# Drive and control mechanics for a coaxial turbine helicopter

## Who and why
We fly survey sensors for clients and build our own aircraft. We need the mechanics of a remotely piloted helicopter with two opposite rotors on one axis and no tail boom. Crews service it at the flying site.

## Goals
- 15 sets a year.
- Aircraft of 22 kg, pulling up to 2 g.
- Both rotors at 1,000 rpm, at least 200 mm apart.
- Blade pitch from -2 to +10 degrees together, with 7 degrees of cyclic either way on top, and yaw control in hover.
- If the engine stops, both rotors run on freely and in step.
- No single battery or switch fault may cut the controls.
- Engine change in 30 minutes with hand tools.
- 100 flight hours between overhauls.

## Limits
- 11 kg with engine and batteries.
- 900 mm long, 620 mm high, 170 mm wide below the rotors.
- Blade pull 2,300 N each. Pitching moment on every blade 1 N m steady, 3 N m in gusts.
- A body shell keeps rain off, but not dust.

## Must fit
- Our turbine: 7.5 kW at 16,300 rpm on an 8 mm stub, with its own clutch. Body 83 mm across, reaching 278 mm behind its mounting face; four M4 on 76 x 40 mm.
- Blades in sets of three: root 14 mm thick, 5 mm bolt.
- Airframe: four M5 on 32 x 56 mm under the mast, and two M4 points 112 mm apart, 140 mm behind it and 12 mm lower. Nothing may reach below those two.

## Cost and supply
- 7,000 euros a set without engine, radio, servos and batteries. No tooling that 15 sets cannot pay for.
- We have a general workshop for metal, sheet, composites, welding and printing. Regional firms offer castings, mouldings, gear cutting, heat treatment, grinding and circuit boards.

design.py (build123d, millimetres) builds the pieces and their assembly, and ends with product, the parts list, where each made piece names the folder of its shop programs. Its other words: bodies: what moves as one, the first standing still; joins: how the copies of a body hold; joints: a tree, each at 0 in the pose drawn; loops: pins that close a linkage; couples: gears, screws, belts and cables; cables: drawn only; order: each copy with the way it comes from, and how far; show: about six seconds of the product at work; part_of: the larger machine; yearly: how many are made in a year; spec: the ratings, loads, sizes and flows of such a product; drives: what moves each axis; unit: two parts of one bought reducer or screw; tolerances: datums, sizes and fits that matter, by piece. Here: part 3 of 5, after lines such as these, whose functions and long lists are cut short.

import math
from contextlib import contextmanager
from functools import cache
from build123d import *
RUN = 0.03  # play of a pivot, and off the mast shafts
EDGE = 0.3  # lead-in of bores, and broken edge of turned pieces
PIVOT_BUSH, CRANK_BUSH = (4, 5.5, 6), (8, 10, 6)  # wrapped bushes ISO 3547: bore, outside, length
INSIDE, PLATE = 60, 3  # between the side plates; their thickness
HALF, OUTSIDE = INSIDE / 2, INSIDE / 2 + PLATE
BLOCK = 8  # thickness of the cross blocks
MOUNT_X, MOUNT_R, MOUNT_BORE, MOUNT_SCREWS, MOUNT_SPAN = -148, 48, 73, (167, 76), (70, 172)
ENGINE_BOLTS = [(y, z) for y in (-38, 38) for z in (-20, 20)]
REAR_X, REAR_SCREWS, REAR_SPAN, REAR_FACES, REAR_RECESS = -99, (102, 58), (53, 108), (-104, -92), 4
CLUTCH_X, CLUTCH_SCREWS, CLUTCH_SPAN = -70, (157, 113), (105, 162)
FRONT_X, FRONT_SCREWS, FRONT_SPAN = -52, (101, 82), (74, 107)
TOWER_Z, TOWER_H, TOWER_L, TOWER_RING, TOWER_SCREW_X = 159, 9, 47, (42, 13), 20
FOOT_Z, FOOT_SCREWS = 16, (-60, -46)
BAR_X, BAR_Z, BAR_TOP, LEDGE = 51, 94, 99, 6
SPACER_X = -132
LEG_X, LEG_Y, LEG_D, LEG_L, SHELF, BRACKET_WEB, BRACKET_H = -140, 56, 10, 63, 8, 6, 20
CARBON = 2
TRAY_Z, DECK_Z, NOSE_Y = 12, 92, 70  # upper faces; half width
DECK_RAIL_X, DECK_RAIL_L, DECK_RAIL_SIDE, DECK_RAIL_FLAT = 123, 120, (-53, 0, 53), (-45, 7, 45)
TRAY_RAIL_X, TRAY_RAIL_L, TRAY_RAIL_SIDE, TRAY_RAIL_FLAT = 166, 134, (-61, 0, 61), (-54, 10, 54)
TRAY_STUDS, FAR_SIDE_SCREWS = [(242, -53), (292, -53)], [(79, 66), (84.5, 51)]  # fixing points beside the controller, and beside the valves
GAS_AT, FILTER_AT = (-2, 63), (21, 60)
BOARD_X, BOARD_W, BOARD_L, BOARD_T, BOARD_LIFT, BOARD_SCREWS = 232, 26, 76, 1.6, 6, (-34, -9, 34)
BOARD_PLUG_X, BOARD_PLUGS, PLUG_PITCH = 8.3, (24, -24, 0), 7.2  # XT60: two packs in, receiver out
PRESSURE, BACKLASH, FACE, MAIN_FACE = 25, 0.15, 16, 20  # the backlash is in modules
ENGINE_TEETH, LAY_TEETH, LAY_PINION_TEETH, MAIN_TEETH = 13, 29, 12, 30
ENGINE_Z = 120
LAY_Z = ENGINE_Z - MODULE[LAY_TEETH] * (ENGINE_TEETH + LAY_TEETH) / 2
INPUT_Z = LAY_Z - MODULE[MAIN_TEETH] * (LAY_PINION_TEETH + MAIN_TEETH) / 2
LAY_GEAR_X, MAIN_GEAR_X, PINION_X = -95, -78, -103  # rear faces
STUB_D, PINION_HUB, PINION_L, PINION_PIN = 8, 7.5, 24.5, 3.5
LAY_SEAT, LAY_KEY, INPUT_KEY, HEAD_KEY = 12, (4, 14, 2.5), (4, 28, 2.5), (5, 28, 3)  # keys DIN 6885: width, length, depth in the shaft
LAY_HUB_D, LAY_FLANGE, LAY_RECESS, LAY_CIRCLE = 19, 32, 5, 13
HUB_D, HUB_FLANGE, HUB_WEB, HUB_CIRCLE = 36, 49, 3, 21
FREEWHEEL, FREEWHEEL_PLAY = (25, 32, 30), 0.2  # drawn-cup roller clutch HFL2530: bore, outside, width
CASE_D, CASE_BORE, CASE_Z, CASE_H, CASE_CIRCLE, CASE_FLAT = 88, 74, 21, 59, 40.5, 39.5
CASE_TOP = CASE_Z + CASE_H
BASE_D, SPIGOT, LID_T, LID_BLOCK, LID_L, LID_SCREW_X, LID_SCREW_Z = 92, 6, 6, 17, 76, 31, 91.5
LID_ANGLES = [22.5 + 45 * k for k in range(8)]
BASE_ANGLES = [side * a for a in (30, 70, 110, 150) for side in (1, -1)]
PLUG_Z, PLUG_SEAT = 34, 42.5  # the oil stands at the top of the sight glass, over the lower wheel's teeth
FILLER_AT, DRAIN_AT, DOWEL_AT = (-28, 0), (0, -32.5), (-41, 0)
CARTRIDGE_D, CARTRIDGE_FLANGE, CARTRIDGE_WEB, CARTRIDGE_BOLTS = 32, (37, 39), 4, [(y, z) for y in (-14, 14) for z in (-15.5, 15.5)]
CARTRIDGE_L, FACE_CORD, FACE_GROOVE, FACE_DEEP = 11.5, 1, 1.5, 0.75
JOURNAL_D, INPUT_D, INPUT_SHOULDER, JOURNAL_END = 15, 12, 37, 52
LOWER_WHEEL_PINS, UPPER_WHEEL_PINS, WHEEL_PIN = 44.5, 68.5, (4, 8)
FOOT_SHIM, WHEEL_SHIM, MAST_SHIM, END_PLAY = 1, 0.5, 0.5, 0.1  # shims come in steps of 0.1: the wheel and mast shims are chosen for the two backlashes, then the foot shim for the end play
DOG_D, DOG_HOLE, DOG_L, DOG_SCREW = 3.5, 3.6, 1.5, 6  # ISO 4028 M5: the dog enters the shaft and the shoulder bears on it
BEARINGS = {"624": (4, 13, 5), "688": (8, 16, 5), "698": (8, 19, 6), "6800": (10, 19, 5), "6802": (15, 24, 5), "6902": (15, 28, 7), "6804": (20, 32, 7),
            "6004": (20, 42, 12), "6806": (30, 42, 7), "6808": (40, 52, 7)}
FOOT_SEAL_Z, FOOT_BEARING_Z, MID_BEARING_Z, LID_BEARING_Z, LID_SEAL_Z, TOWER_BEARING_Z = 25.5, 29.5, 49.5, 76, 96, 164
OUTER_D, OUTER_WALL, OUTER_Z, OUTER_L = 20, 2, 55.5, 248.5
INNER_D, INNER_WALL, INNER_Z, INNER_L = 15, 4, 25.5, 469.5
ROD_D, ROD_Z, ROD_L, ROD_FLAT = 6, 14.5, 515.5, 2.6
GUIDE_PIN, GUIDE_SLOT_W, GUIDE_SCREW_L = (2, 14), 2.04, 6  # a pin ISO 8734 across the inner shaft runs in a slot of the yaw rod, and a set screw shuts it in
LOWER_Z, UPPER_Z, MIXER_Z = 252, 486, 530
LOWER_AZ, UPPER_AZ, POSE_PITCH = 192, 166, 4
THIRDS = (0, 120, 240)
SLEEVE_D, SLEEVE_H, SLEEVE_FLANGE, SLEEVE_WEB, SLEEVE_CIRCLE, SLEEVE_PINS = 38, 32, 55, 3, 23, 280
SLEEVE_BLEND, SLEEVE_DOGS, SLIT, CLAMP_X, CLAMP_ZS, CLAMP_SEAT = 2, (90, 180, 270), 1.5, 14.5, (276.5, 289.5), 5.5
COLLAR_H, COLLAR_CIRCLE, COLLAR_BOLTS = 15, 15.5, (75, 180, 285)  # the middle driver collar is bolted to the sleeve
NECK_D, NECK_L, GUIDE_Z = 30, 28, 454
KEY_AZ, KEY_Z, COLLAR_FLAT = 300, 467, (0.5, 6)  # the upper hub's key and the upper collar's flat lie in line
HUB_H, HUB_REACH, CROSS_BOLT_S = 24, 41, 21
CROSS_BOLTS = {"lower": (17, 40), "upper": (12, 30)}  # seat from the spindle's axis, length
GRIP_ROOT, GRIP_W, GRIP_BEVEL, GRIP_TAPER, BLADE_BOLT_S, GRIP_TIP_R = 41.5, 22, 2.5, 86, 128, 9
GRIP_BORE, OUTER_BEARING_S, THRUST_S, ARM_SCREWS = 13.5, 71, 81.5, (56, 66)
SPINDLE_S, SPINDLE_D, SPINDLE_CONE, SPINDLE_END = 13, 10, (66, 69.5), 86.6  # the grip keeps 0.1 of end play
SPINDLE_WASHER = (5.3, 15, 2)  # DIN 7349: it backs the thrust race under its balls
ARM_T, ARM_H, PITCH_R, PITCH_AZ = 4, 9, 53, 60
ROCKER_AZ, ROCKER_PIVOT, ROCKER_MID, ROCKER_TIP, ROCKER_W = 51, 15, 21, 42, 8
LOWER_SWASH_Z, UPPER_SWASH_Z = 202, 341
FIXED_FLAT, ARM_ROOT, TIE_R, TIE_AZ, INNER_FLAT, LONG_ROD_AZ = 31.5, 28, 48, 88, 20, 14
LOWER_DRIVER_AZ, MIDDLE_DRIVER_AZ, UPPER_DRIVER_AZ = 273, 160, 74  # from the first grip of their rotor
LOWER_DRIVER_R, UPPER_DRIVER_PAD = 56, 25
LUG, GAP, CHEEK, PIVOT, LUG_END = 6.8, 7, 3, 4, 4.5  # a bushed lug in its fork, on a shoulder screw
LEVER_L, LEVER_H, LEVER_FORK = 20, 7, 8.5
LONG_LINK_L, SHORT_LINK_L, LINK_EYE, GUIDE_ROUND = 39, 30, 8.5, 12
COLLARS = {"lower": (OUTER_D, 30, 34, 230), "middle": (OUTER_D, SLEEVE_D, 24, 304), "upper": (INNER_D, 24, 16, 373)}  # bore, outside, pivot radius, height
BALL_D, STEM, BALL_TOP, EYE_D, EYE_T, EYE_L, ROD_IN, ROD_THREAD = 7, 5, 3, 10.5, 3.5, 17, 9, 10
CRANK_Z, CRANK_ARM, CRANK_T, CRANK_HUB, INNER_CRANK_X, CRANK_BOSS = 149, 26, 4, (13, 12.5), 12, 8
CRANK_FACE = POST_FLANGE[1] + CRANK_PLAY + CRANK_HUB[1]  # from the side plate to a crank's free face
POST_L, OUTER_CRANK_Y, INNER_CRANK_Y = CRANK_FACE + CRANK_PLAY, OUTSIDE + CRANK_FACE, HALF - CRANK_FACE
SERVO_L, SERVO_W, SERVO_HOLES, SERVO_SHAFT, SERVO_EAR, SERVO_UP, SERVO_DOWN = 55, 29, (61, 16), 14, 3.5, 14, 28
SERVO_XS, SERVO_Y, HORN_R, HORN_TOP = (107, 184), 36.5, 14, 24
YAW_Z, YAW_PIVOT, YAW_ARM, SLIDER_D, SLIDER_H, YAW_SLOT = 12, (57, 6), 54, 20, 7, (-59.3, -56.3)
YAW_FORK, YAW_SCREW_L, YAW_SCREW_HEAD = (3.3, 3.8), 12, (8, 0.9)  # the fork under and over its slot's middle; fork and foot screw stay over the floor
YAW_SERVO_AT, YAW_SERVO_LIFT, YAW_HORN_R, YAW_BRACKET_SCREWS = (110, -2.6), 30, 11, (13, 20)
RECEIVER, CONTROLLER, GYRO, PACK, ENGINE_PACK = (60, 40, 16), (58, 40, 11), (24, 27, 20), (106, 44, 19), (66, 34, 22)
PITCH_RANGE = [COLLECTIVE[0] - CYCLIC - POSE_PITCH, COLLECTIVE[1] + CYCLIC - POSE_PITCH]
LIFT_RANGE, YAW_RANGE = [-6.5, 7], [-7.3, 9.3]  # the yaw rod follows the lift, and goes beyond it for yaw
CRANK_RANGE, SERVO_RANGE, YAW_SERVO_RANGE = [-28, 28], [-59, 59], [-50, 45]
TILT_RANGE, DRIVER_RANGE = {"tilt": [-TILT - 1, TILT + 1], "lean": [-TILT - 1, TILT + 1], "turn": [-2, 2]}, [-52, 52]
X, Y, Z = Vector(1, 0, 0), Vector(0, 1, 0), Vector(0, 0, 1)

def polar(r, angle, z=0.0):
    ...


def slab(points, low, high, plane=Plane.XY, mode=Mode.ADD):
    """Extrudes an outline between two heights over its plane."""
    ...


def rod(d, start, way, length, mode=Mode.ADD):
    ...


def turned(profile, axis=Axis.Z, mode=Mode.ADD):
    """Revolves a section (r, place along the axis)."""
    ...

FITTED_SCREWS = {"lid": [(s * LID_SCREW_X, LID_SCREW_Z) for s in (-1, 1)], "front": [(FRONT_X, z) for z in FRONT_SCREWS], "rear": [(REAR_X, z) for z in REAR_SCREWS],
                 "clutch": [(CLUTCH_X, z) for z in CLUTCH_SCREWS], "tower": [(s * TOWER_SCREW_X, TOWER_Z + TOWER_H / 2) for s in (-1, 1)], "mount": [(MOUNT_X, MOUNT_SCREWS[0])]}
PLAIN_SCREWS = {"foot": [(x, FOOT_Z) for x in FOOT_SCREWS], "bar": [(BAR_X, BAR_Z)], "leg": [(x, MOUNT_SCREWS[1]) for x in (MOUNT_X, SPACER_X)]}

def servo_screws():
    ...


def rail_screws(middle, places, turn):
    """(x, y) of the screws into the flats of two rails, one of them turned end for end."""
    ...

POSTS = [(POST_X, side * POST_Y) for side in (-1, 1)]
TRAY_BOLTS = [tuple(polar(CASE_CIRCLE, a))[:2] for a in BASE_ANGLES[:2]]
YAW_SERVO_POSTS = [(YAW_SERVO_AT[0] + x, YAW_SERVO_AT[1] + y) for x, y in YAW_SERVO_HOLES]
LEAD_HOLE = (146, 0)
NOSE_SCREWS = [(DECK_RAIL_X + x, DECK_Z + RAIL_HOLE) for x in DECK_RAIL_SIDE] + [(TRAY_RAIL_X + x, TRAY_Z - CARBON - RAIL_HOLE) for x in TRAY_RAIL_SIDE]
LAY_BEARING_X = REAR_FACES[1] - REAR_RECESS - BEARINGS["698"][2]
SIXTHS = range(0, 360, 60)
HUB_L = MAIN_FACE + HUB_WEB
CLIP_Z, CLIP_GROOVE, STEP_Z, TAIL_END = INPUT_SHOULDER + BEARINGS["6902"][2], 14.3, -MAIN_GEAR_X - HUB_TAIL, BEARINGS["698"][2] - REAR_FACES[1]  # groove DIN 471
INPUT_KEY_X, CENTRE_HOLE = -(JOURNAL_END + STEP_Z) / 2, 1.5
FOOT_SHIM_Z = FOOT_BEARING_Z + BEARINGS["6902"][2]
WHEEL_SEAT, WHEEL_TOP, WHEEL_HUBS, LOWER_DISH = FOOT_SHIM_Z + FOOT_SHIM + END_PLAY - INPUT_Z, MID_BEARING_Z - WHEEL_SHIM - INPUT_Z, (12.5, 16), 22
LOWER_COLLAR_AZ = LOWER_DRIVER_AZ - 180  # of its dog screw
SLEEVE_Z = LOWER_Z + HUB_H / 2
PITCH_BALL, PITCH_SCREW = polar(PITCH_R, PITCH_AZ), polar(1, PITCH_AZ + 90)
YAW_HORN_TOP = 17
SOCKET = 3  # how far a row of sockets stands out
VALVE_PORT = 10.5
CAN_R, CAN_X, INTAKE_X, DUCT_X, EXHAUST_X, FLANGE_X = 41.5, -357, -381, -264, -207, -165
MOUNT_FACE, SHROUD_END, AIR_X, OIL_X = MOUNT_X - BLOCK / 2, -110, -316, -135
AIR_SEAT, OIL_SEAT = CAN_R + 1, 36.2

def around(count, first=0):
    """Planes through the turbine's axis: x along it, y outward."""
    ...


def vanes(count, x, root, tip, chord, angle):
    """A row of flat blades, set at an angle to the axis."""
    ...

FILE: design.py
@cache
def make_reducer_housing():
    """With the fan shroud."""
    with BuildPart() as housing:
        turned([(4.05, FLANGE_X + 4), (34, FLANGE_X + 4), (34, MOUNT_FACE), (36.3, MOUNT_FACE), (36.3, -143), (35, -143), (35, -140), (36, -140), (34.5, SHROUD_END), (33, SHROUD_END), (33, -140),
                (6.05, -140), (6.05, -146), (29, -146), (29, -157), (4.05, -157)], Axis.X)
        rod(9, (OIL_X, 0, OIL_SEAT), -Z, 5)
        rod(5, (OIL_X, 0, OIL_SEAT), -Z, 5, Mode.SUBTRACT)
    return housing.part


@cache
def make_core_rotor():
    with BuildPart() as rotor:
        turned([(0, -389), (1.5, -389), (1.5, -381), (4.5, -377), (7, -366), (16, -358), (28, -356), (28, -354.5), (4, -354.5), (4, -271), (8, -262), (17, -261), (17, -255), (4, -253), (0, -252)], Axis.X)
        for plane in around(7):
            slab([(-374, 4), (-374, 20), (-365, 20), (-359, 28), (-355.5, 28), (-355.5, 4)], -0.4, 0.4, plane)
        vanes(17, -258, 16, 27.3, 6, -45)
    return rotor.part


@cache
def make_power_turbine():
    with BuildPart() as rotor:
        turned([(0, -220), (21, -219), (21, -212), (4, -209), (4, -157), (5.5, -156.5), (5.5, -150), (0, -150)], Axis.X)
        vanes(19, -215.5, 20, 34.2, 8, -45)
    return rotor.part


@cache
def make_engine_output():
    end, r = CLUTCH_X + BLOCK / 2 - 2, STUB_D / 2
    with BuildPart() as output:
        turned([(0, -149.5), (26, -149.5), (26, -156), (28.5, -156), (28.5, -146.5), (6, -146.5), (6, -138), (23, -138), (23, -110), (19, -106), (7, -106), (7, PINION_X), (r, PINION_X),
                (r, end - EDGE), (r - EDGE, end), (0, end)], Axis.X)
        vanes(12, -117, 22, 31.5, 16, 40)
        rod(3, (PINION_X + PINION_PIN, -6, 0), Y, 12, Mode.SUBTRACT)
    return output.part


# ---------------------------------------------------------------- layout, in the order of assembly
AT, BODIES, JOINS, JOINTS, LOOPS, ORDER = {}, {"frame": []}, [], [], [], []
STEPS = [ORDER]
OVER_MAST = 520


def xyz(v):
    return [round(c, 4) + 0.0 for c in Vector(v)]


def spot(at, z=Z, x=None):
    return Plane(Vector(at), x_dir=x, z_dir=z).location


def copy(name, body, place):
    AT.setdefault(name, []).append(place)
    BODIES.setdefault(body, []).append(f"{name}-{len(AT[name])}")
    return BODIES[body][-1]


def step(copies, way=None, travel=0):
    """way: where the copies come from, or a list of moves from their place outward."""
    move = {} if way is None else {"path": [xyz(w) for w in way]} if isinstance(way, list) else {"from": xyz(Vector(way).normalized()), "travel": travel}
    STEPS[-1].append({"put": list(copies), **move})


def fit(name, body, place, way=None, travel=40):
    step([copy(name, body, place)], way, travel)
    return BODIES[body][-1]


@contextmanager
def aside(name, way, travel=0):
    """What is fitted in this block is built on the bench and goes in as one."""
    STEPS.append([])
    yield
    steps = STEPS.pop()
    STEPS[-1].append({"group": name, "steps": steps})
    step(["@" + name], way, travel)


def join(a, b, kind="press"):
    """Glue on a round seat is a retaining compound of medium strength, which a puller breaks."""
    JOINS.append([a, b, kind])


def screws(kind, d, length, body, seats, way, travel=None, path=None):
    """Parallel screws whose heads bear at the seats and face that way."""
    copies = [copy(f"{kind} screw M{d}x{length}, thread lock", body, spot(at, way)) for at in seats]
    step(copies, path or way, travel or length + 4)
    return copies


def nuts(body, seats, way, corner=None, path=None, d=3):
    step([copy(f"Lock nut M{d}", body, spot(at, way, corner)) for at in seats], path or way, 12)


def pivot_bush(body, lug, middle, way):
    """Pressed into a lug from that side."""
    join(fit("Pivot bush", body, spot(middle - way * PIVOT_BUSH[2] / 2, way), way, 12), lug)


def bearing(size, inner_body, outer_body, place, way, travel=30):
    rings = [copy(f"Bearing {size} inner ring", inner_body, place), copy(f"Bearing {size} outer ring", outer_body, place)]
    step(rings, way, travel)
    return rings


def joint(name, kind, on, at, axis, span=None, **more):
    JOINTS.append({"name": name, "type": kind, "on": on, "moves": name, "at": xyz(at), "axis": xyz(axis), **({"range": span} if span else {}), **more})


def ball_link(body, lever, at, screw_axis, toward, travel=15):
    """A ball on the lever's body in an eye on the link's; the eye's shank points toward the link."""
    upright = (screw_axis - toward * screw_axis.dot(toward)).normalized()
    pair = [copy("Link ball", lever, spot(at, screw_axis)), copy("Link eye", body, spot(at, upright, toward))]
    step(pair, -toward, travel)
    return pair[1]


def ball_screw(lever, at, screw_axis, length=12, path=None):
    screws("Button", 3, length, lever, [at + screw_axis * BALL_TOP], screw_axis, path=path)


LENGTHS = {}


def link(name, rod_name, first, second, way, travel=40, sleeve=None, first_later=False):
    """A rod between two balls, each given as (body, centre, screw axis, screw length)."""
    run = second[1] - first[1]
    along, middle = run.normalized(), (first[1] + second[1]) / 2
    LENGTHS[rod_name] = round(run.length - 2 * ROD_IN)
    with aside(name, way, travel):
        core = fit(rod_name, name, spot(middle - along * LENGTHS[rod_name] / 2, along))
        if sleeve:
            LENGTHS[sleeve] = math.floor(run.length - 2 * EYE_L)
            join(fit(sleeve, name, spot(middle - along * LENGTHS[sleeve] / 2, along), along, LENGTHS[rod_name]), core, "glue")
        for end, toward in ((first, along), (second, -along)):
            ball_link(name, *end[:3], toward)
    for end in (first, second)[first_later:]:
        ball_screw(*end)
    joint(name, "ball", first[0], first[1], along, [-60, 60])  # an eye turns freely about its ball's screw, and less far across it
    LOOPS.append({"between": [name, second[0]], "type": "ball", "at": xyz(second[1])})


def pivot_screw(body, at, axis):
    return fit("Shoulder screw, thread lock", body, spot(at + axis * (GAP / 2 + CHEEK), axis), axis, 18)


def hinged_end(name, piece, lever, hinge_at, hinge_axis, ring_body, ball_at, screw_axis, way, travel=25):
    """A link that is hinged at one end and has a ball at the other."""
    along = (ball_at - hinge_at).normalized()
    with aside(name, way, travel):
        pivot_bush(name, fit(piece, name, spot(hinge_at, along.cross(hinge_axis), along)), hinge_at, hinge_axis)
        screws("Set", 3, 12, name, [ball_at - along * (EYE_L - 6)], along)
        ball_link(name, ring_body, ball_at, screw_axis, -along)
    joint(name, "hinge", lever, hinge_at, hinge_axis, DRIVER_RANGE)
    LOOPS.append({"between": [name, ring_body], "type": "ball", "at": xyz(ball_at)})


def driver(which, rotor, angle, link_piece, link_l, ring_body, ball_r, ball_z, radial=False):
    """The scissor that turns a swashplate ring with its rotor. Gives the ball's seat, and the collar."""
    bore, outside, pivot_r, z = COLLARS[which]
    out, across = polar(1, angle), polar(1, angle + 90)
    pivot, ball = polar(pivot_r, angle, z), polar(ball_r, angle, ball_z)
    span, lever = ball - pivot, f"{which} driver lever"
    near = (LEVER_L ** 2 - link_l ** 2 + span.length ** 2) / (2 * span.length)
    square = span.normalized().cross(across)
    elbow = pivot + span.normalized() * near + square * math.copysign(math.sqrt(LEVER_L ** 2 - near ** 2), square.dot(out))
    collar = fit(f"{which.capitalize()} driver collar", rotor, spot(Z * z, Z, out))
    pivot_bush(rotor, collar, pivot, across)
    arm = (elbow - pivot).normalized()
    fit("Driver lever", lever, spot(pivot, arm.cross(across), arm), out, 20)
    pivot_screw(lever, pivot, across)
    joint(lever, "hinge", rotor, pivot, across, DRIVER_RANGE)
    hinged_end(f"{which} driver link", link_piece, lever, elbow, across, ring_body, ball, out if radial else across, arm)
    pivot_screw(lever, elbow, across)
    return (ring_body, ball, out if radial else across), collar


def dog_screws(z, angles):
    for a in angles:
        screws("Dog", 5, DOG_SCREW, "lower rotor", [polar((OUTER_D - RUN) / 2 + DOG_SCREW - DOG_L, LOWER_AZ + a, z)], polar(1, LOWER_AZ + a))


def wheel_pins(body, wheel, shaft, first, z, hub):
    """Three pins, pressed in flush, hold a bevel wheel that is also bonded to its shaft."""
    join(wheel, shaft, "glue")
    for a in THIRDS:
        out = polar(1, first + a + 60)
        join(fit("Wheel pin", body, spot(out * (hub - WHEEL_PIN[1]) + Z * z, out), out, 12), wheel)


def head(which, first, z, hand):
    """Spindles and grips on a hub; hand is 1 if the pitch arms lie anticlockwise of their grips. Gives the seats of the arms' balls."""
    rotor, seats, (face, bolt) = f"{which} rotor", [], CROSS_BOLTS[which]
    middle, arms = Z * z, [(polar(1, first + a), polar(1, first + a + 90)) for a in THIRDS]
    for out, across in arms:
        fit("Spindle", rotor, spot(middle, out, across), out, 35)
        screws("Cap", 4, bolt, rotor, [middle + out * CROSS_BOLT_S + across * face], across)
        nuts(rotor, [middle + out * CROSS_BOLT_S - across * face], -across, d=4)
    for k, (out, across) in enumerate(arms, 1):
        name = f"{which} pitch {k}"
        along = lambda s: spot(middle + out * s, out, across)
        frame = spot(middle, Z, out) * Location((0, 0, 0), (1, 0, 0), POSE_PITCH if hand > 0 else 180 - POSE_PITCH)
        point = lambda p: (frame * Location(Vector(p))).position
        way = lambda v: point(v) - middle
        fit("Grip shim", rotor, along(HUB_REACH), out, 50)
        with aside(name, out, 50):
            grip = fit("Blade grip", name, frame)
            for size, s, side, travel in (("6800", GRIP_ROOT + 5, -1, 15), ("6800", GRIP_ROOT, -1, 10), ("688", OUTER_BEARING_S, 1, 70), ("688", OUTER_BEARING_S + 5, 1, 65)):
                join(bearing(size, rotor, name, along(s), out * side, travel)[1], grip)
            fit("Thrust shim", name, along(THRUST_S - 0.5), out, 60)
            fit("Pitch arm", name, frame, way(Y), 20)
            screws("Cap", 3, 8, name, [point((x, GRIP_W / 2 + ARM_T, 0)) for x in ARM_SCREWS], way(Y))
            screws("Countersunk", 3, 5, name, [point((x, -GRIP_W / 2, 0)) for x in ARM_SCREWS], -way(Y))  # they shut the grease holes
        step([copy("Thrust bearing cage", name, along(THRUST_S)), copy("Thrust bearing washer", rotor, along(THRUST_S + 3.5))], out, 60)
        fit("Spindle washer", rotor, along(SPINDLE_END), out, 55)
        screws("Cap", 5, 12, rotor, [middle + out * (SPINDLE_END + SPINDLE_WASHER[2])], out, 65)
        joint(name, "hinge", rotor, middle + out * 60, out * hand, PITCH_RANGE)
        seats.append((name, point(PITCH_BALL), way(PITCH_SCREW), 12))
    return seats


def on_x(x, z, first=Y, way=X):
    return spot((x, 0, z), way, first)


def phase(angle):
    """The direction across x that lies so many degrees on from straight up."""
    return Vector(0, -math.sin(math.radians(angle)), math.cos(math.radians(angle)))


LOWER_X, UPPER_X = polar(1, LOWER_AZ), polar(1, UPPER_AZ)
joint("lower rotor", "hinge", "frame", Z * LID_BEARING_Z, Z)
joint("upper rotor", "hinge", "frame", Z * FOOT_BEARING_Z, Z)
for name, x, z in (("input shaft", -CASE_FLAT, INPUT_Z), ("layshaft", CLUTCH_X, LAY_Z), ("clutch", CLUTCH_X, ENGINE_Z), ("power turbine", -180, ENGINE_Z), ("gas generator", -310, ENGINE_Z)):
    joint(name, "hinge", "frame", (x, 0, z), X)

# Gearbox and shafts
base = fit("Gearbox base", "frame", spot(Z * CASE_Z))
join(fit("Foot seal", "frame", spot(Z * FOOT_SEAL_Z), -Z, 20), base)
foot_inner, outer = bearing("6902", "upper rotor", "frame", spot(Z * FOOT_BEARING_Z), Z)
join(outer, base)
fit("O-ring", "frame", spot(Z * (CASE_Z + SPIGOT / 2)), Z, 20)
fit("Drain plug", "frame", spot((*DRAIN_AT, TRAY_Z), -Z), -Z, 10)
fit("Foot shim", "upper rotor", spot(Z * FOOT_SHIM_Z), Z, 20)
with aside("inner shaft", Z, 20):
    inner_shaft = fit("Inner shaft", "upper rotor", spot(Z * INNER_Z, Z, UPPER_X))
    join(fit("Foot bush", "upper rotor", spot(Z * INNER_Z), -Z, 15), inner_shaft)
    wheel = fit("Lower bevel wheel", "upper rotor", spot(Z * INPUT_Z, Z, UPPER_X), -Z, 30)
    wheel_pins("upper rotor", wheel, inner_shaft, UPPER_AZ, LOWER_WHEEL_PINS, WHEEL_HUBS[0])
join(foot_inner, inner_shaft, "glue")
fit("Wheel shim", "upper rotor", spot(Z * (MID_BEARING_Z - WHEEL_SHIM)), Z, OVER_MAST)
with aside("outer shaft", Z, OVER_MAST):
    wheel = fit("Upper bevel wheel", "lower rotor", spot(Z * INPUT_Z, -Z, LOWER_X))
    inner, outer = bearing("6802", "upper rotor", "lower rotor", spot(Z * MID_BEARING_Z), -Z)
    join(outer, wheel)
    join(inner, inner_shaft, "glue")
    outer_shaft = fit("Outer shaft", "lower rotor", spot(Z * OUTER_Z, Z, LOWER_X), Z, 30)
    wheel_pins("lower rotor", wheel, outer_shaft, LOWER_AZ, UPPER_WHEEL_PINS, WHEEL_HUBS[1])
case = fit("Gearbox case", "frame", spot(Z * CASE_Z), Z, OVER_MAST)
join(fit("Lid dowel", "frame", spot((*DOWEL_AT, CASE_TOP - 5)), Z, 15), case)
screws("Cap", 3, 16, "frame", [polar(CASE_CIRCLE, a, TRAY_Z) for a in BASE_ANGLES[2:]], -Z)
fit("Mast shim", "lower rotor", spot(Z * (LID_BEARING_Z - MAST_SHIM)), Z, OVER_MAST)
with aside("lid", Z, OVER_MAST):
    lid = fit("Gearbox lid", "frame", spot(Z * CASE_TOP))
    inner, outer = bearing("6004", "lower rotor", "frame", spot(Z * LID_BEARING_Z), -Z)
    join(outer, lid)
    join(inner, outer_shaft, "glue")
    join(fit("Lid seal", "frame", spot(Z * (LID_SEAL_Z + 5), -Z), Z, 10), lid)
    fit("O-ring", "frame", spot(Z * (CASE_TOP - SPIGOT / 2)), -Z, 10)
LID_TOP = CASE_TOP + LID_T
screws("Cap", 3, 14, "frame", [polar(CASE_CIRCLE, a, LID_TOP) for a in LID_ANGLES[:1] + LID_ANGLES[3:]], Z, 30)
fit("Service bracket", "frame", spot(Z * LID_TOP), Z, 30)
screws("Cap", 3, 16, "frame", [polar(CASE_CIRCLE, a, LID_TOP + CARBON) for a in LID_ANGLES[1:3]], Z)
fit("Oil plug", "frame", spot((0, -PLUG_SEAT, PLUG_Z), -Y), -Y, 15)
fit("Filler plug", "frame", spot((*FILLER_AT, CASE_TOP + LID_BLOCK)), Z, 15)
with aside("input cartridge", -X, 25):
    housing = fit("Input housing", "frame", on_x(-CASE_FLAT, INPUT_Z, Y, -X))
    inner, outer = bearing("6902", "input shaft", "frame", on_x(-CLIP_Z, INPUT_Z), X)
    pinion = fit("Bevel pinion", "input shaft", on_x(0, INPUT_Z, -Z), X, 75)
    join(inner, pinion)
    join(outer, housing)
    fit("Circlip", "input shaft", on_x(-CLIP_Z - 1, INPUT_Z), -X, 60)
    join(fit("Input seal", "frame", on_x(-CASE_FLAT - CARTRIDGE_L, INPUT_Z), -X, 55), housing)
    fit("Input O-ring", "frame", on_x(-CASE_FLAT - FACE_DEEP / 2, INPUT_Z), X, 20)
screws("Cap", 3, 10, "frame", [(-CASE_FLAT - CARTRIDGE_WEB, y, INPUT_Z + z) for y, z in CARTRIDGE_BOLTS], -X)  # the thread lock seals their holes


# Spur stages and frame
CRANKS = {}  # the seat of the ball on which each crank's servo pulls


def bushed_crank(piece, body, at, away, out, fore):
    """A bellcrank with its two bushes, on a post that stands at that place of a side plate and points away from it."""
    crank = fit(piece, body, spot(at + away * CRANK_FACE, out, fore))
    for start, way in ((CRANK_FACE - CRANK_HUB[1], -away), (CRANK_FACE - CRANK_BUSH[2], away)):
        join(fit("Crank bush", body, spot(at + away * start, away), way, 10), crank)
    fit("Crank post", "frame", spot(at, away), -away, 16)
    joint(body, "hinge", "frame", at + away * (CRANK_FACE - CRANK_HUB[1] / 2), out, CRANK_RANGE)


def side_frame(side, crank, lift):
    """A side plate with its inner bellcrank, lifted over the lid's screws; the far side's is the near side's, turned half round the mast."""
    out, fore = Y * side, X * -side
    at = fore * INNER_CRANK_X + Z * CRANK_Z
    with aside(f"side frame {side}", [out * 0.9, Z * lift, out * 100]):
        fit("Side plate", "frame", spot(out * (HALF + PLATE / 2) + Y * PLATE / 2, -Y, X))
        screws("Cap", 4, 25, "frame", [at + out * OUTSIDE], out)
        with aside(crank, -out, 25):
            bushed_crank("Inner bellcrank", crank, at + out * HALF, -out, out, fore)
        fit("Crank washer", "frame", spot(at + out * (HALF - POST_L), -out), -out, 10)
        nuts("frame", [at + out * (HALF - POST_L - 1)], -out, d=4)
    CRANKS[crank] = (at + out * (INNER_CRANK_Y + CRANK_T + STEM) - Z * CRANK_ARM, out)


def fitted_screws(side, places):
    step([copy("Fitted screw, thread lock", "frame", spot((x, side * OUTSIDE, z), Y * side)) for x, z in places], Y * side, 18)


def plate_screws(side, *blocks):
    """Fixes these cross pieces to one side plate. The tower's screw over the outer bellcrank waits until that is in."""
    for block in blocks:
        if block in PLAIN_SCREWS:
            screws("Cap", 3, 10, "frame", [(x, side * OUTSIDE, z) for x, z in PLAIN_SCREWS[block]], Y * side)
        else:
            fitted_screws(side, [(x, z) for x, z in FITTED_SCREWS[block] if x != side * TOWER_SCREW_X])


LAY_PHASE = 180 / LAY_TEETH
MAIN_PHASE = (LAY_PINION_TEETH * (180 - LAY_PHASE) - 180) / MAIN_TEETH
fit("Input key", "input shaft", spot((INPUT_KEY_X, 0, INPUT_Z - INPUT_D / 2 + INPUT_KEY[2]), -Z, Y), -Z, 10)
fit("Freewheel race", "input shaft", on_x(MAIN_GEAR_X, INPUT_Z, -Z), -X, 50)
with aside("main gear", -X, 50):
    place = on_x(MAIN_GEAR_X, INPUT_Z, phase(MAIN_PHASE))
    hub = fit("Gear hub", "input shaft", place)
    cup, rollers = (copy(name, "input shaft", on_x(MAIN_GEAR_X + HUB_L - FREEWHEEL[2], INPUT_Z)) for name in ("Freewheel", "Freewheel rollers"))
    step([cup, rollers], X, 35)
    join(cup, hub)
    fit("Main gear", "input shaft", place, -X, 35)
    screws("Button", 3, 12, "input shaft", [Vector(MAIN_GEAR_X + HUB_L, 0, INPUT_Z) + phase(MAIN_PHASE + a) * HUB_CIRCLE for a in SIXTHS], X)
fit("Thrust collar", "input shaft", on_x(MAIN_GEAR_X, INPUT_Z), -X, 20)
inner, _ = bearing("698", "input shaft", "frame", on_x(-TAIL_END, INPUT_Z), -X, 12)
join(inner, pinion, "glue")
side_frame(1, "rear crank", 4.2)
plate_screws(1, "lid")

with aside("layshaft", [Z * 6, -Y * 80]):
    place, up = on_x(LAY_GEAR_X, LAY_Z, phase(LAY_PHASE)), phase(LAY_PHASE)
    layshaft = fit("Layshaft", "layshaft", place)
    fit("Lay key", "layshaft", spot(Vector(LAY_GEAR_X + FACE / 2, 0, LAY_Z) + up * (LAY_SEAT / 2 - LAY_KEY[2]), up, phase(LAY_PHASE + 90)), up, 10)
    with aside("lay gear", -X, 25):
        fit("Lay hub", "layshaft", place)
        fit("Lay gear", "layshaft", place, X, 20)
        screws("Button", 3, 12, "layshaft", [Vector(LAY_GEAR_X + LAY_RECESS - HUB_WEB, 0, LAY_Z) + phase(LAY_PHASE + a) * LAY_CIRCLE for a in SIXTHS], -X)
    fit("Layshaft shim", "layshaft", on_x(LAY_GEAR_X - 1, LAY_Z), -X, 12)
    inner, _ = bearing("698", "layshaft", "frame", on_x(FRONT_X - BLOCK / 2, LAY_Z), X, 12)
    join(inner, layshaft, "glue")
    fit("Front block", "frame", on_x(FRONT_X, LAY_Z, -Y, -X), X, 12)
plate_screws(1, "front")
with aside("rear block", -X, 14):
    block = fit("Rear block", "frame", on_x(REAR_X, LAY_Z))
    inner, outer = bearing("698", "layshaft", "frame", on_x(LAY_BEARING_X, LAY_Z), X, 14)
    join(outer, block)
    join(inner, layshaft, "glue")
plate_screws(1, "rear")
with aside("clutch block", Z, 70):
    block = fit("Clutch block", "frame", on_x(CLUTCH_X, ENGINE_Z, -Y, -X))
    stub_ring, outer = bearing("698", "clutch", "frame", on_x(CLUTCH_X - BLOCK / 2, ENGINE_Z), -X, 12)
    join(outer, block)
    screws("Button", 3, 6, "frame", [(CLUTCH_X, 0, CLUTCH_SPAN[1])], Z)
plate_screws(1, "clutch")
with aside("tower", Z, OVER_MAST):
    tower = fit("Tower block", "frame", spot(Z * TOWER_Z))
    join(bearing("6804", "lower rotor", "frame", spot(Z * TOWER_BEARING_Z), Z, 12)[1], tower)  # its inner ring slides on the shaft, so the tower lifts off
plate_screws(1, "tower")
fit("Foot block", "frame", spot(Z * FOOT_Z), -Z, 20)
plate_screws(1, "foot")
fit("Cross bar", "frame", spot((BAR_X, 0, BAR_Z)), X, 30)
plate_screws(1, "bar")
side_frame(-1, "front crank", 2.2)
plate_screws(-1, "lid", "front", "rear", "clutch", "tower", "foot", "bar")
fit("Engine mount", "frame", on_x(MOUNT_X, ENGINE_Z), -X, 20)
for side in (-1, 1):
    plate_screws(side, "mount")
fit("Rear spacer", "frame", spot((SPACER_X, -HALF, MOUNT_SCREWS[1]), Y), -Z, 40)
for side in (-1, 1):
    with aside(f"leg {side}", Y * side, 20):
        fit("Leg bracket", "frame", spot((LEG_X, side * OUTSIDE, LEG_L), Z, X * side))
        fit("Leg", "frame", spot((LEG_X, side * LEG_Y, 0)), -Z, 10)
        screws("Cap", 4, 16, "frame", [(LEG_X, side * LEG_Y, LEG_L + SHELF)], Z)
    screws("Cap", 3, 16, "frame", [(x, side * (OUTSIDE + BRACKET_WEB), z) for x, z in PLAIN_SCREWS["leg"]], Y * side)

# Turbine
TURBINE = {"frame": ["Starter", "Intake cover", "Turbine can", "Combustor", "Interstage duct", "Exhaust", "Engine flange", "Reducer housing"],
           "gas generator": ["Core rotor"], "power turbine": ["Power turbine"], "clutch": ["Engine output"]}
with aside("turbine", -X, 95):
    step([copy(name, body, spot(Z * ENGINE_Z)) for body, names in TURBINE.items() for name in names])
    fit("Engine pinion", "clutch", on_x(PINION_X, ENGINE_Z, -Z), X, 35)
    join(fit("Pinion pin", "clutch", spot((PINION_X + PINION_PIN, -7, ENGINE_Z), Y), Y, 20), "Engine pinion-1")
join(stub_ring, "Engine output-1")  # a push fit, from which the engine draws out backward
for y, z in ENGINE_BOLTS:
    screws("Cap", 4, 16, "frame", [(MOUNT_X + BLOCK / 2, y, ENGINE_Z + z)], X, path=[X * 20, Y * y])
AIR_TOP, OIL_TOP, TEE_Z = ENGINE_Z + AIR_SEAT, ENGINE_Z + OIL_SEAT, 209
fit("Air fitting", "frame", spot((AIR_X, 0, AIR_TOP)), Z, 20)
fit("Oil fitting", "frame", spot((OIL_X, 0, OIL_TOP)), Z, 20)
join(fit("Riser tube", "frame", spot((AIR_X, 0, AIR_TOP + 10)), Z, 20), "Air fitting-1")  # the fitting's collet grips the tube
join(fit("Push-in tee", "frame", spot((AIR_X, 0, TEE_Z)), Z, 20), "Riser tube-1")  # likewise the tee's
fit("Gas coupling", "frame", spot((*GAS_AT, LID_TOP + CARBON)), Z, 25)
fit("Coupling nut", "frame", spot((*GAS_AT, LID_TOP), -Z), -Z, 20)
fit("Fuel filter", "frame", spot((*FILTER_AT, LID_TOP + CARBON)), Z, 26)
fit("Filter nut, thread lock", "frame", spot((*FILTER_AT, LID_TOP), -Z), -Z, 24)

# Lower swashplate, with its four links and the outer bellcranks
middle, FIXED_R, CRANK_END = Z * LOWER_SWASH_Z, FIXED_FLAT + STEM, INNER_CRANK_X + CRANK_ARM
OUTER_CRANKS = {"right": -1, "left": 1}
REAR_BALL = ("rear crank", Vector(-CRANK_END, 0, CRANK_Z), -Y, 20)
with aside("lower swashplate", Z, OVER_MAST):
    fixed = fit("Fixed ring", "fixed ring", spot(middle))
    for name, side in OUTER_CRANKS.items():
        out, at = Y * side, X * side * CRANK_ARM + Z * CRANK_Z
        with aside(f"{name} crank", out, 10):
            bushed_crank("Bellcrank", f"{name} crank", at + out * OUTSIDE, out, out, X * -side)
        link(f"{name} swash link", "Swash rod", (f"{name} crank", out * (OUTER_CRANK_Y - CRANK_T - STEM) + Z * CRANK_Z, -out, 12), ("fixed ring", middle + out * FIXED_R, out, 12), X * -side)
        CRANKS[f"{name} crank"] = (at + out * (OUTER_CRANK_Y + STEM) - Z * CRANK_ARM, out)
    link("rear swash link", "Swash rod", REAR_BALL, ("fixed ring", middle - X * FIXED_R, -X, 12), -X, first_later=True)
    hinged_end("guide link", "Guide link", "front crank", Vector(CRANK_END, 0, CRANK_Z), Y, "fixed ring", middle + X * FIXED_R, X, X)
    ball_screw("fixed ring", middle + X * FIXED_R, X)
    with aside("turning ring", Z, 30):
        turning = fit("Turning ring", "lower swash", spot(middle, Z, LOWER_X))
        step([copy("Lower swash ball", "collective", spot(middle)), copy("Lower swash socket", "lower swash", spot(middle))], -Z, 20)
        inner, outer = bearing("6808", "lower swash", "fixed ring", spot(middle - Z * 3.5), -Z, 15)
    join("Lower swash socket-1", turning, "glue")
    join(inner, turning, "glue")
    join(outer, fixed, "glue")
ball_screw(*REAR_BALL)
fit("Long shoulder screw, thread lock", "front crank", spot((CRANK_END, STEM, CRANK_Z), Y), Y, 22)
for name, side in OUTER_CRANKS.items():
    out, at = Y * side, X * side * CRANK_ARM + Z * CRANK_Z
    fit("Crank washer", "frame", spot(at + out * (OUTSIDE + POST_L), out), out, 10)
    screws("Cap", 4, 25, "frame", [at + out * (OUTSIDE + POST_L + 1)], out)
    nuts("frame", [at + out * HALF], -out, path=[-out * 6.5, -Z * 20, X * -side * 20, out * 100], d=4)
    fitted_screws(side, [(side * TOWER_SCREW_X, TOWER_Z + TOWER_H / 2)])
joint("collective", "slide", "lower rotor", middle, Z, LIFT_RANGE)
joint("lower swash", "ball", "collective", middle, Z, TILT_RANGE)
joint("fixed ring", "hinge", "lower swash", middle, Z)

# Lower head
with aside("lower driver", Z, OVER_MAST):
    ball, _ = driver("lower", "lower rotor", LOWER_AZ + LOWER_DRIVER_AZ, "Short driver link", SHORT_LINK_L, "lower swash", LOWER_DRIVER_R, LOWER_SWASH_Z)
dog_screws(COLLARS["lower"][3], [LOWER_COLLAR_AZ])
ball_screw(*ball, path=[ball[2] * 12.3, polar(30, LOWER_AZ + LOWER_DRIVER_AZ)])
with aside("lower head", Z, OVER_MAST):
    fit("Lower hub", "lower rotor", spot(Z * LOWER_Z, Z, LOWER_X))
    lower_arms = head("lower", LOWER_AZ, LOWER_Z, 1)
    sleeve = fit("Hub sleeve", "lower rotor", spot(Z * SLEEVE_Z, Z, LOWER_X), Z, 10)
    screws("Black cap", 4, 12, "lower rotor", [polar(SLEEVE_CIRCLE, LOWER_AZ + a + 60, SLEEVE_Z + SLEEVE_WEB) for a in THIRDS], Z, 45)
dog_screws(SLEEVE_PINS, SLEEVE_DOGS)
across = polar(1, LOWER_AZ + 90)
screws("Cap", 5, 16, "lower rotor", [LOWER_X * CLAMP_X + across * CLAMP_SEAT + Z * z for z in CLAMP_ZS], across, 30)
join(sleeve, outer_shaft, "clamp")
for k, a in enumerate(THIRDS, 1):
    angle = LOWER_AZ + a + PITCH_AZ
    link(f"lower pitch link {k}", "Lower pitch rod", ("lower swash", polar(PITCH_R, angle, LOWER_SWASH_Z), polar(1, angle + 90), 12), lower_arms[k - 1], polar(1, angle + 10))

# Upper swashplate
with aside("middle driver", Z, OVER_MAST):
    ball, collar = driver("middle", "lower rotor", LOWER_AZ + MIDDLE_DRIVER_AZ, "Long driver link", LONG_LINK_L, "upper swash", TIE_R, UPPER_SWASH_Z)
    top = SLEEVE_Z + SLEEVE_H + COLLAR_H
    join(bearing("6802", "upper rotor", "lower rotor", spot(Z * (top - BEARINGS["6802"][2])), Z, 10)[1], collar)  # its inner ring slides on the shaft, so the collar lifts off
screws("Button", 3, 20, "lower rotor", [polar(COLLAR_CIRCLE, LOWER_AZ + a, top) for a in COLLAR_BOLTS], Z)
middle = Z * UPPER_SWASH_Z
with aside("upper swashplate", Z, OVER_MAST):
    turning = fit("Upper inner ring", "upper swash inner", spot(middle, Z, UPPER_X))
    step([copy("Upper swash ball", "upper swash lift", spot(middle)), copy("Upper swash socket", "upper swash inner", spot(middle))], Z, 20)
    inner, outer = bearing("6806", "upper swash inner", "upper swash", spot(middle - Z * 14), -Z, 15)
    join("Upper swash socket-1", turning, "glue")
    join(inner, turning, "glue")
    join(outer, fit("Upper outer ring", "upper swash", spot(middle, Z, LOWER_X), -Z, 25), "glue")
ball_screw(*ball)
joint("upper swash lift", "slide", "upper rotor", middle, Z, LIFT_RANGE)
joint("upper swash inner", "ball", "upper swash lift", middle, Z, TILT_RANGE)
joint("upper swash", "hinge", "upper swash inner", middle, Z)
for k, a in enumerate(THIRDS, 1):
    angle = LOWER_AZ + a + TIE_AZ
    ends = [(body, polar(TIE_R, angle, z), polar(1, angle + 90), 12) for body, z in (("lower swash", LOWER_SWASH_Z), ("upper swash", UPPER_SWASH_Z))]
    link(f"tie link {k}", "Tie rod", *ends, polar(1, angle), sleeve="Tie rod sleeve")

# Upper head and mixer
with aside("upper driver", Z, 200):
    ball, _ = driver("upper", "upper rotor", UPPER_AZ + UPPER_DRIVER_AZ, "Short driver link", SHORT_LINK_L, "upper swash inner", UPPER_DRIVER_PAD + STEM, UPPER_SWASH_Z, True)
keyed = polar(1, UPPER_AZ + KEY_AZ)
screws("Set", 4, 5, "upper rotor", [keyed * (INNER_D / 2 - COLLAR_FLAT[0] + 5) + Z * COLLARS["upper"][3]], keyed)
ball_screw(*ball)
fit("Head key", "upper rotor", spot(keyed * (INNER_D / 2 - HEAD_KEY[2]) + Z * KEY_Z, keyed, Z.cross(keyed)), keyed, 10)
with aside("upper head", Z, 60):
    fit("Upper hub", "upper rotor", spot(Z * UPPER_Z, Z, UPPER_X))
    upper_arms = head("upper", UPPER_AZ, UPPER_Z, -1)
fit("Top bush, thread lock", "upper rotor", spot(Z * (UPPER_Z + HUB_H / 2), Z, UPPER_X), Z, 15)
fit("Yaw rod", "yaw", spot(Z * ROD_Z, Z, UPPER_X), Z, OVER_MAST)
fit("Guide pin", "upper rotor", spot(UPPER_X * GUIDE_PIN[1] / 2 + Z * GUIDE_Z, -UPPER_X), -UPPER_X, 25)
screws("Set", 4, GUIDE_SCREW_L, "upper rotor", [-UPPER_X * (INNER_D / 2 + GUIDE_SCREW_L) + Z * GUIDE_Z], -UPPER_X)
joint("yaw", "slide", "upper rotor", Z * UPPER_Z, Z, YAW_RANGE)
with aside("mixer", Z, 15):
    carrier = fit("Mixer carrier", "yaw", spot(Z * MIXER_Z, Z, polar(1, UPPER_AZ + ROCKER_AZ)))
    for k, a in enumerate(THIRDS, 1):
        out, across = polar(1, UPPER_AZ + ROCKER_AZ + a), polar(1, UPPER_AZ + ROCKER_AZ + a + 90)
        pivot_bush("yaw", carrier, out * ROCKER_PIVOT + Z * MIXER_Z, across)
        fit("Rocker", f"rocker {k}", spot(out * ROCKER_PIVOT + Z * MIXER_Z, Z, out), out, 15)
        pivot_screw(f"rocker {k}", out * ROCKER_PIVOT + Z * MIXER_Z, across)
        joint(f"rocker {k}", "hinge", "yaw", out * ROCKER_PIVOT + Z * MIXER_Z, across, [-32, 32])
screws("Cap", 3, 12, "yaw", [Z * (MIXER_Z + 4)], Z)
for k, a in enumerate(THIRDS, 1):
    out, across, foot = polar(1, UPPER_AZ + ROCKER_AZ + a), polar(1, UPPER_AZ + ROCKER_AZ + a + 90), polar(1, UPPER_AZ + LONG_ROD_AZ + a)
    on_rocker = lambda x, side: (f"rocker {k}", out * (ROCKER_PIVOT + x) + across * side * (ROCKER_W / 2 + STEM) + Z * MIXER_Z, across * side, 14)
    link(f"long link {k}", "Long rod", ("upper swash inner", foot * (INNER_FLAT + STEM) + middle, foot, 12), on_rocker(ROCKER_MID, -1), foot.rotate(Axis.Z, 20), 60, "Long rod sleeve")
    link(f"upper pitch link {k}", "Upper pitch rod", on_rocker(ROCKER_TIP, 1), upper_arms[k % 3], out.rotate(Axis.Z, 4))

# Yaw lever under the gearbox
YAW_PIVOT_AT = Vector(YAW_PIVOT[0], 0, YAW_PIVOT[1])
with aside("yaw lever", -Z, 70):
    pivot_bush("yaw lever", fit("Yaw lever", "yaw lever", spot(YAW_PIVOT_AT)), YAW_PIVOT_AT, Y)
    slider = fit("Yaw slider", "yaw slider", spot(Z * YAW_Z), -X, 25)
    inner, outer = bearing("624", "yaw", "yaw slider", spot(Z * (YAW_Z - 2.5)), -Z, 12)
    join(outer, slider, "glue")
    for side in (-1, 1):
        join(fit("Slider pin", "yaw slider", spot((0, side * (SLIDER_D / 2 - 3.3), YAW_Z), Y * side), Y * side, 12), slider)  # m6 in H7, with retaining compound
screws("Low head", 4, YAW_SCREW_L, "yaw", [Z * (YAW_Z - 2.5)], -Z)
joint("yaw lever", "hinge", "frame", YAW_PIVOT_AT, Y, [-10.5, 10.5])
joint("yaw slider", "turn-slide", "yaw lever", Z * YAW_Z, X, {"slide": [x + YAW_PIVOT[0] for x in YAW_SLOT], "turn": [-10.5, 10.5]}, about=xyz(Y))
LOOPS += [{"between": ["yaw slider", "yaw"], "at": xyz(Z * (YAW_Z + side * 2)), "axis": xyz(Z)} for side in (-1, 1)]  # the bearing keeps the slider square to the rod

# Nose
RAIL_SEAT = NOSE_Y + CARBON
with aside("tray", X, 60):
    tray = fit("Tray", "frame", spot(Z * (TRAY_Z - CARBON)))
    fit("Yaw bracket", "frame", spot(YAW_PIVOT_AT), -Z, 10)
    screws("Cap", 3, 10, "frame", [(YAW_PIVOT[0] + x, 0, TRAY_Z) for x in YAW_BRACKET_SCREWS], Z)
    step([copy("Tray rail", "frame", spot((TRAY_RAIL_X, side * NOSE_Y, TRAY_Z - CARBON), -Z, X * side)) for side in (-1, 1)], -Z, 10)
    screws("Button", 3, 5, "frame", [(x, y, TRAY_Z) for x, y in rail_screws(TRAY_RAIL_X, TRAY_RAIL_FLAT, 1)], Z)
    step([copy("Deck post", "frame", spot((x, y, TRAY_Z))) for x, y in POSTS], Z, 10)
    step([copy("Servo standoff", "frame", spot((x, y, TRAY_Z))) for x, y in YAW_SERVO_POSTS], Z, 10)
    screws("Cap", 3, 10, "frame", [(x, y, TRAY_Z - CARBON) for x, y in POSTS + YAW_SERVO_POSTS], -Z)
    screws("Button", 3, 12, "frame", [(x, y, TRAY_Z - CARBON) for x, y in TRAY_STUDS], -Z)
    nuts("frame", [(x, y, TRAY_Z) for x, y in TRAY_STUDS], Z)
screws("Cap", 3, 20, "frame", [(x, y, TRAY_Z - CARBON) for x, y in TRAY_BOLTS], -Z)
pivot_screw("frame", YAW_PIVOT_AT, Y)
at = Vector(*YAW_SERVO_AT, TRAY_Z + YAW_SERVO_LIFT)
step([copy("Yaw servo case", "frame", spot(at)), copy("Yaw servo arm", "yaw servo", spot(at))], Z, 40)
screws("Cap", 3, 10, "frame", [(x, y, at.Z + 2.5) for x, y in YAW_SERVO_POSTS], Z)
joint("yaw servo", "hinge", "frame", at + Z * 10, Z, YAW_SERVO_RANGE)
link("yaw link", "Yaw link rod", ("yaw servo", at + Vector(0, YAW_HORN_R, YAW_HORN_TOP + STEM), Z, 12), ("yaw lever", YAW_PIVOT_AT + Vector(0, LUG / 2 + STEM, YAW_ARM), Y, 14), [Z * 6 + Y * 2, X * 40])
PUMP_AT, ENGINE_PACK_AT, RECEIVER_AT, PACK_AT = (Vector(x, y, TRAY_Z) for x, y in ((70, 50), (183, 38), (270, -18), (272, 27)))
VALVES, CONTROLLER_AT, GYRO_AT = [Vector(x, 27, TRAY_Z) for x in (92, 128)], RECEIVER_AT + Z * RECEIVER[2], Vector(89, 0, DECK_Z)
for name, at in (("Fuel pump", PUMP_AT), ("Engine pack", ENGINE_PACK_AT), ("Receiver", RECEIVER_AT), ("Receiver pack", PACK_AT), *[("Valve", at) for at in VALVES]):
    join(fit(name, "frame", spot(at), Z, 40), tray, "glue")  # all equipment sits on adhesive hook-and-loop pads and pulls off by hand
join(fit("Receiver pack", "frame", spot(PACK_AT + Z * PACK[2]), Z, 30), "Receiver pack-1", "glue")  # hook-and-loop pad
join(fit("Engine controller", "frame", spot(CONTROLLER_AT), Z, 30), "Receiver-1", "glue")  # hook-and-loop pad
SERVOS = {"right servo": (0, -1, "right crank"), "front servo": (1, -1, "front crank"), "rear servo": (0, 1, "rear crank"), "left servo": (1, 1, "left crank")}
SERVO_AT = {name: Vector(SERVO_XS[row] + SERVO_SHAFT * (1 - 2 * row), side * SERVO_Y, DECK_Z) for name, (row, side, _) in SERVOS.items()}
BOARD_Z = DECK_Z + BOARD_LIFT
with aside("deck", [Z * 1, X * 20, Z * 40]):
    deck = fit("Servo deck", "frame", spot(Z * (DECK_Z - CARBON)))
    step([copy("Deck rail", "frame", spot((DECK_RAIL_X, side * NOSE_Y, DECK_Z), Z, X * -side)) for side in (-1, 1)], Z, 10)
    screws("Button", 3, 5, "frame", [(x, y, DECK_Z - CARBON) for x, y in rail_screws(DECK_RAIL_X, DECK_RAIL_FLAT, -1)], -Z)
    fit("Grommet", "frame", spot((*LEAD_HOLE, DECK_Z - CARBON)), Z, 8)
    for name, (row, _, _) in SERVOS.items():
        step([copy("Servo case", "frame", spot(SERVO_AT[name], Z, X * (2 * row - 1))), copy("Servo arm", name, spot(SERVO_AT[name]))], Z, 35)
        joint(name, "hinge", "frame", SERVO_AT[name] + Z * SERVO_UP, Z, SERVO_RANGE)
        screws("Button", 3, 6, name, [SERVO_AT[name] + Z * (HORN_TOP - 1)], Z)
    screws("Cap", 3, 10, "frame", [(x, y, DECK_Z + SERVO_EAR) for x, y in servo_screws()], Z)
    nuts("frame", [(x, y, DECK_Z - CARBON) for x, y in servo_screws()], -Z, Y)
    join(fit("Gyro", "frame", spot(GYRO_AT), Z, 30), deck, "glue")  # double-sided foam tape
    step([copy("Board standoff", "frame", spot((BOARD_X, y, DECK_Z))) for y in BOARD_SCREWS], Z, 12)
    nuts("frame", [(BOARD_X, y, DECK_Z - CARBON) for y in BOARD_SCREWS], -Z)
    fit("Switch board", "frame", spot((BOARD_X, 0, BOARD_Z)), Z, 15)
    screws("Button", 3, 6, "frame", [(BOARD_X, y, BOARD_Z + BOARD_T) for y in BOARD_SCREWS], Z)
screws("Cap", 3, 16, "frame", [(x, y, DECK_Z) for x, y in POSTS], Z)
for side, name, more in ((-1, "Nose side", []), (1, "Far nose side", FAR_SIDE_SCREWS)):
    with aside(name.lower(), Y * side, 20):
        fit(name, "frame", spot(Y * (side * (NOSE_Y + CARBON / 2) + CARBON / 2), -Y, X))
        if more:
            screws("Cap", 3, 8, "frame", [(x, RAIL_SEAT, z) for x, z in more], Y)
            nuts("frame", [(x, NOSE_Y, z) for x, z in more], -Y)
    screws("Button", 3, 5, "frame", [(x, side * RAIL_SEAT, z) for x, z in NOSE_SCREWS], Y * side)
for name, (row, side, crank) in sorted(SERVOS.items(), key=lambda servo: servo[1][2].split()[0] in OUTER_CRANKS):
    at, screw_axis = CRANKS[crank]
    horn = SERVO_AT[name] + Vector(0, math.copysign(HORN_R, at.Y - side * SERVO_Y), HORN_TOP + STEM)
    link(f"{name} link", f"{name.capitalize()} rod", (name, horn, Z, 12), (crank, at, screw_axis, 12), [Z * 6 + screw_axis * 2, X * 90, Z * 40])


# ---------------------------------------------------------------- wires and lines
def line(d, finish, *points):
    """A cable through these points of the frame."""
    points = [Vector(p) for p in points]
    ways = [((here - before).normalized() if here != before else Vector()) + ((after - here).normalized() if after != here else Vector())
            for before, here, after in zip(points[:1] + points[:-1], points, points[1:] + points[-1:])]
    return {"d": d, "finish": finish, "through": [["frame", xyz(p), xyz(w.normalized())] for p, w in zip(points, ways)]}


def twin(d, apart, *points):
    """A red and a black wire side by side; apart: from one to the other at the start and at the end."""
    shifts = [Vector(apart[0]) * (1 - k / (len(points) - 1)) + Vector(apart[1]) * (k / (len(points) - 1)) for k in range(len(points))]
    return [line(d, colour, *[Vector(p) + shift * side for p, shift in zip(points, shifts)]) for colour, side in ((RED, 0.5), (BLACK, -0.5))]


def socket(at, size, end, y):
    """The last two points of a lead that is plugged into a case's rear (-1) or front (1)."""
    mouth = at + Vector(end * (size[0] / 2 + SOCKET), y, size[2] / 2)
    return mouth + X * end * 8, mouth


def in_loom(y, z, first=0):
    return [Vector(p) + Vector(0, y, z) for p in LOOM[first:]]


def on_loom(k):
    return spot(LOOM[k], Vector(LOOM[k + 1]) - Vector(LOOM[k - 1]), Z)


def board_plug(k):
    pads = Vector(BOARD_X + BOARD_PLUG_X, BOARD_PLUGS[k], BOARD_Z + BOARD_T)
    return pads, pads + Z * 12


def pack_end(level, y):
    mouth = PACK_AT + Vector(PACK[0] / 2, y, (level + 0.5) * PACK[2])
    return mouth + X * 9, mouth


def servo_lead(name, y):
    row, side, _ = SERVOS[name]
    way = X * (1 - 2 * row)
    root = SERVO_AT[name] + way * (SERVO_L / 2 - SERVO_SHAFT - 1) + Z * (4 - SERVO_DOWN)
    bend = [root + way * 4, root + way * 10 - Z * 6, root + way * (5 if row else 15) - Z * (14 if row else 12) - Y * side * 4]
    return line(2, ORANGE, root, *bend, (185, y - 18 + side * 12, 54 - 4 * (side < 0) + 3 * (1 - row)), (214, y - 18, 27 + (side > 0) * 3), *socket(RECEIVER_AT, RECEIVER, -1, y))


def valve_port(k, end):
    top = VALVES[k] + Vector(end * VALVE_PORT, 0, 14)
    return top, top + Z * 12


RED, BLACK, BLUE, BROWN, ORANGE, TUBE = "#c8302a plastic", "black rubber", "#5a6fb8 plastic", "#6b3a2a plastic", "#e2621f plastic", "clear"
POWER_D, POWER_APART = 3.5, (Y * PLUG_PITCH, Y * 3.6)
LOOM = [(-150, -42, 56), (-117, -39, 52), (-70, -39.5, 21), (-48, -46, 17), (-18, -51, 16), (38, -58, 18), (78, -56, 21), (140, -52, 22), (190, -46, 25)]
SLEEVE_OVER, LEAD_TIE_AT = (11, 12, 40), (347, 20, 38)  # heat-shrink tube over the loom: bore, outside, length
ENGINE_PLUG = Vector(CAN_X + 7, 0, ENGINE_Z - CAN_R - 4)
FAR_SIDE = [(44, 52, 46), (0, 58, 34), (-60, 47, 30), (-140, 43, 36), (-250, 34, 30), (-325, 16, 42)]
join(fit("Leg tie", "frame", spot((LEG_X, -LEG_Y, 36), Z, -Y), -Z, 45), "Leg-1", "tie")
STRUT = Vector(88, 0, -56).normalized()  # along the side plate's lower edge
TIES = [("Plate tie", spot((-139, HALF + PLATE / 2, 167), X, Y), "Side plate-1"),
        ("Engine tie", spot((MOUNT_FACE - 4.5, ENGINE_BOLTS[1][0], ENGINE_Z + ENGINE_BOLTS[1][1]), X, phase(-45)), "Engine flange-1"),
        *[(name, spot((x, -HALF - 7.5, z), STRUT, Y), "Side plate-2") for name, x, z in (("Strut tie", -117, 52.05), ("Foot tie", -70, 21))],
        ("Loom sleeve", on_loom(4) * Location(Z * -SLEEVE_OVER[2] / 2), None), ("Sleeve tie", on_loom(4), "Loom sleeve-1"), ("Loom tie", on_loom(5), None),
        ("Lead tie", spot(LEAD_TIE_AT, -Z, Y), None)]
for name, place, round_what in TIES:
    ORDER.append({"put": [copy(name, "frame", place)], "in_place": "tied"})
    if round_what:
        join(BODIES["frame"][-1], round_what, "tie")

# Rail 1, 6 V, 4 A running and 25 A with all five servos stalled: two high-rate NiMH packs -> switch board -> receiver, by XT60 plugs and 12 AWG leads.
#   Each pack has a 25 A fuse, a MOSFET that stays on if its switch fails open, an ideal diode against back-flow, and a lamp; either pack alone carries the peak.
#   The receiver's power bus feeds and commands the four swashplate servos, the gyro, and through the gyro the yaw servo, each by a three-core lead.
# Rail 2, 7.4 V, 12 A while starting: LiPo pack -> engine controller, which one receiver channel commands.
#   Its outputs: starter (red, blue), glow plug (brown, return in blue), pump, kerosene valve, gas valve. Its inputs: core speed and thermocouple (black), rotor speed (orange).
#   Stop: the stop command, a lost signal, overspeed or overheating stops the pump, and both valves fall shut.
CABLES = [
    line(5, BLACK, ENGINE_PLUG + Vector(-4, -5, 0), (-354, -12, 58), (-322, -28, 44), (-274, -34, 49), (-224, -38, 62), *in_loom(2, 2), (212, -36, 32), *socket(CONTROLLER_AT, CONTROLLER, -1, -7.5)),
    line(3, RED, ENGINE_PLUG + Vector(4, -7, 0), (-346, -16, 48), (-328, -28, 25), (-291, -34, 16), (-236, -40, 26), (-186, -44, 50), *in_loom(-2.2, 1.2), (214, -41, 32), *socket(CONTROLLER_AT, CONTROLLER, -1, -15.5)),
    line(3, BLUE, ENGINE_PLUG + Vector(0.5, -7.5, 0), (-350, -20, 46), (-331, -31, 22), (-282, -38, 11), (-232, -43, 20), (-182, -43, 46), *in_loom(1, -2.3), (214, -39, 28), *socket(CONTROLLER_AT, CONTROLLER, -1, -12)),
    line(2.4, BROWN, ENGINE_PLUG + Vector(4.5, -3.5, 0), (-343, -11, 52), (-325, -23, 29), (-287, -30, 20), (-236, -36, 29), (-188, -40, 52), *in_loom(-1.2, 3.8), (214, -42, 36), *socket(CONTROLLER_AT + Z * 3, CONTROLLER, -1, -14)),
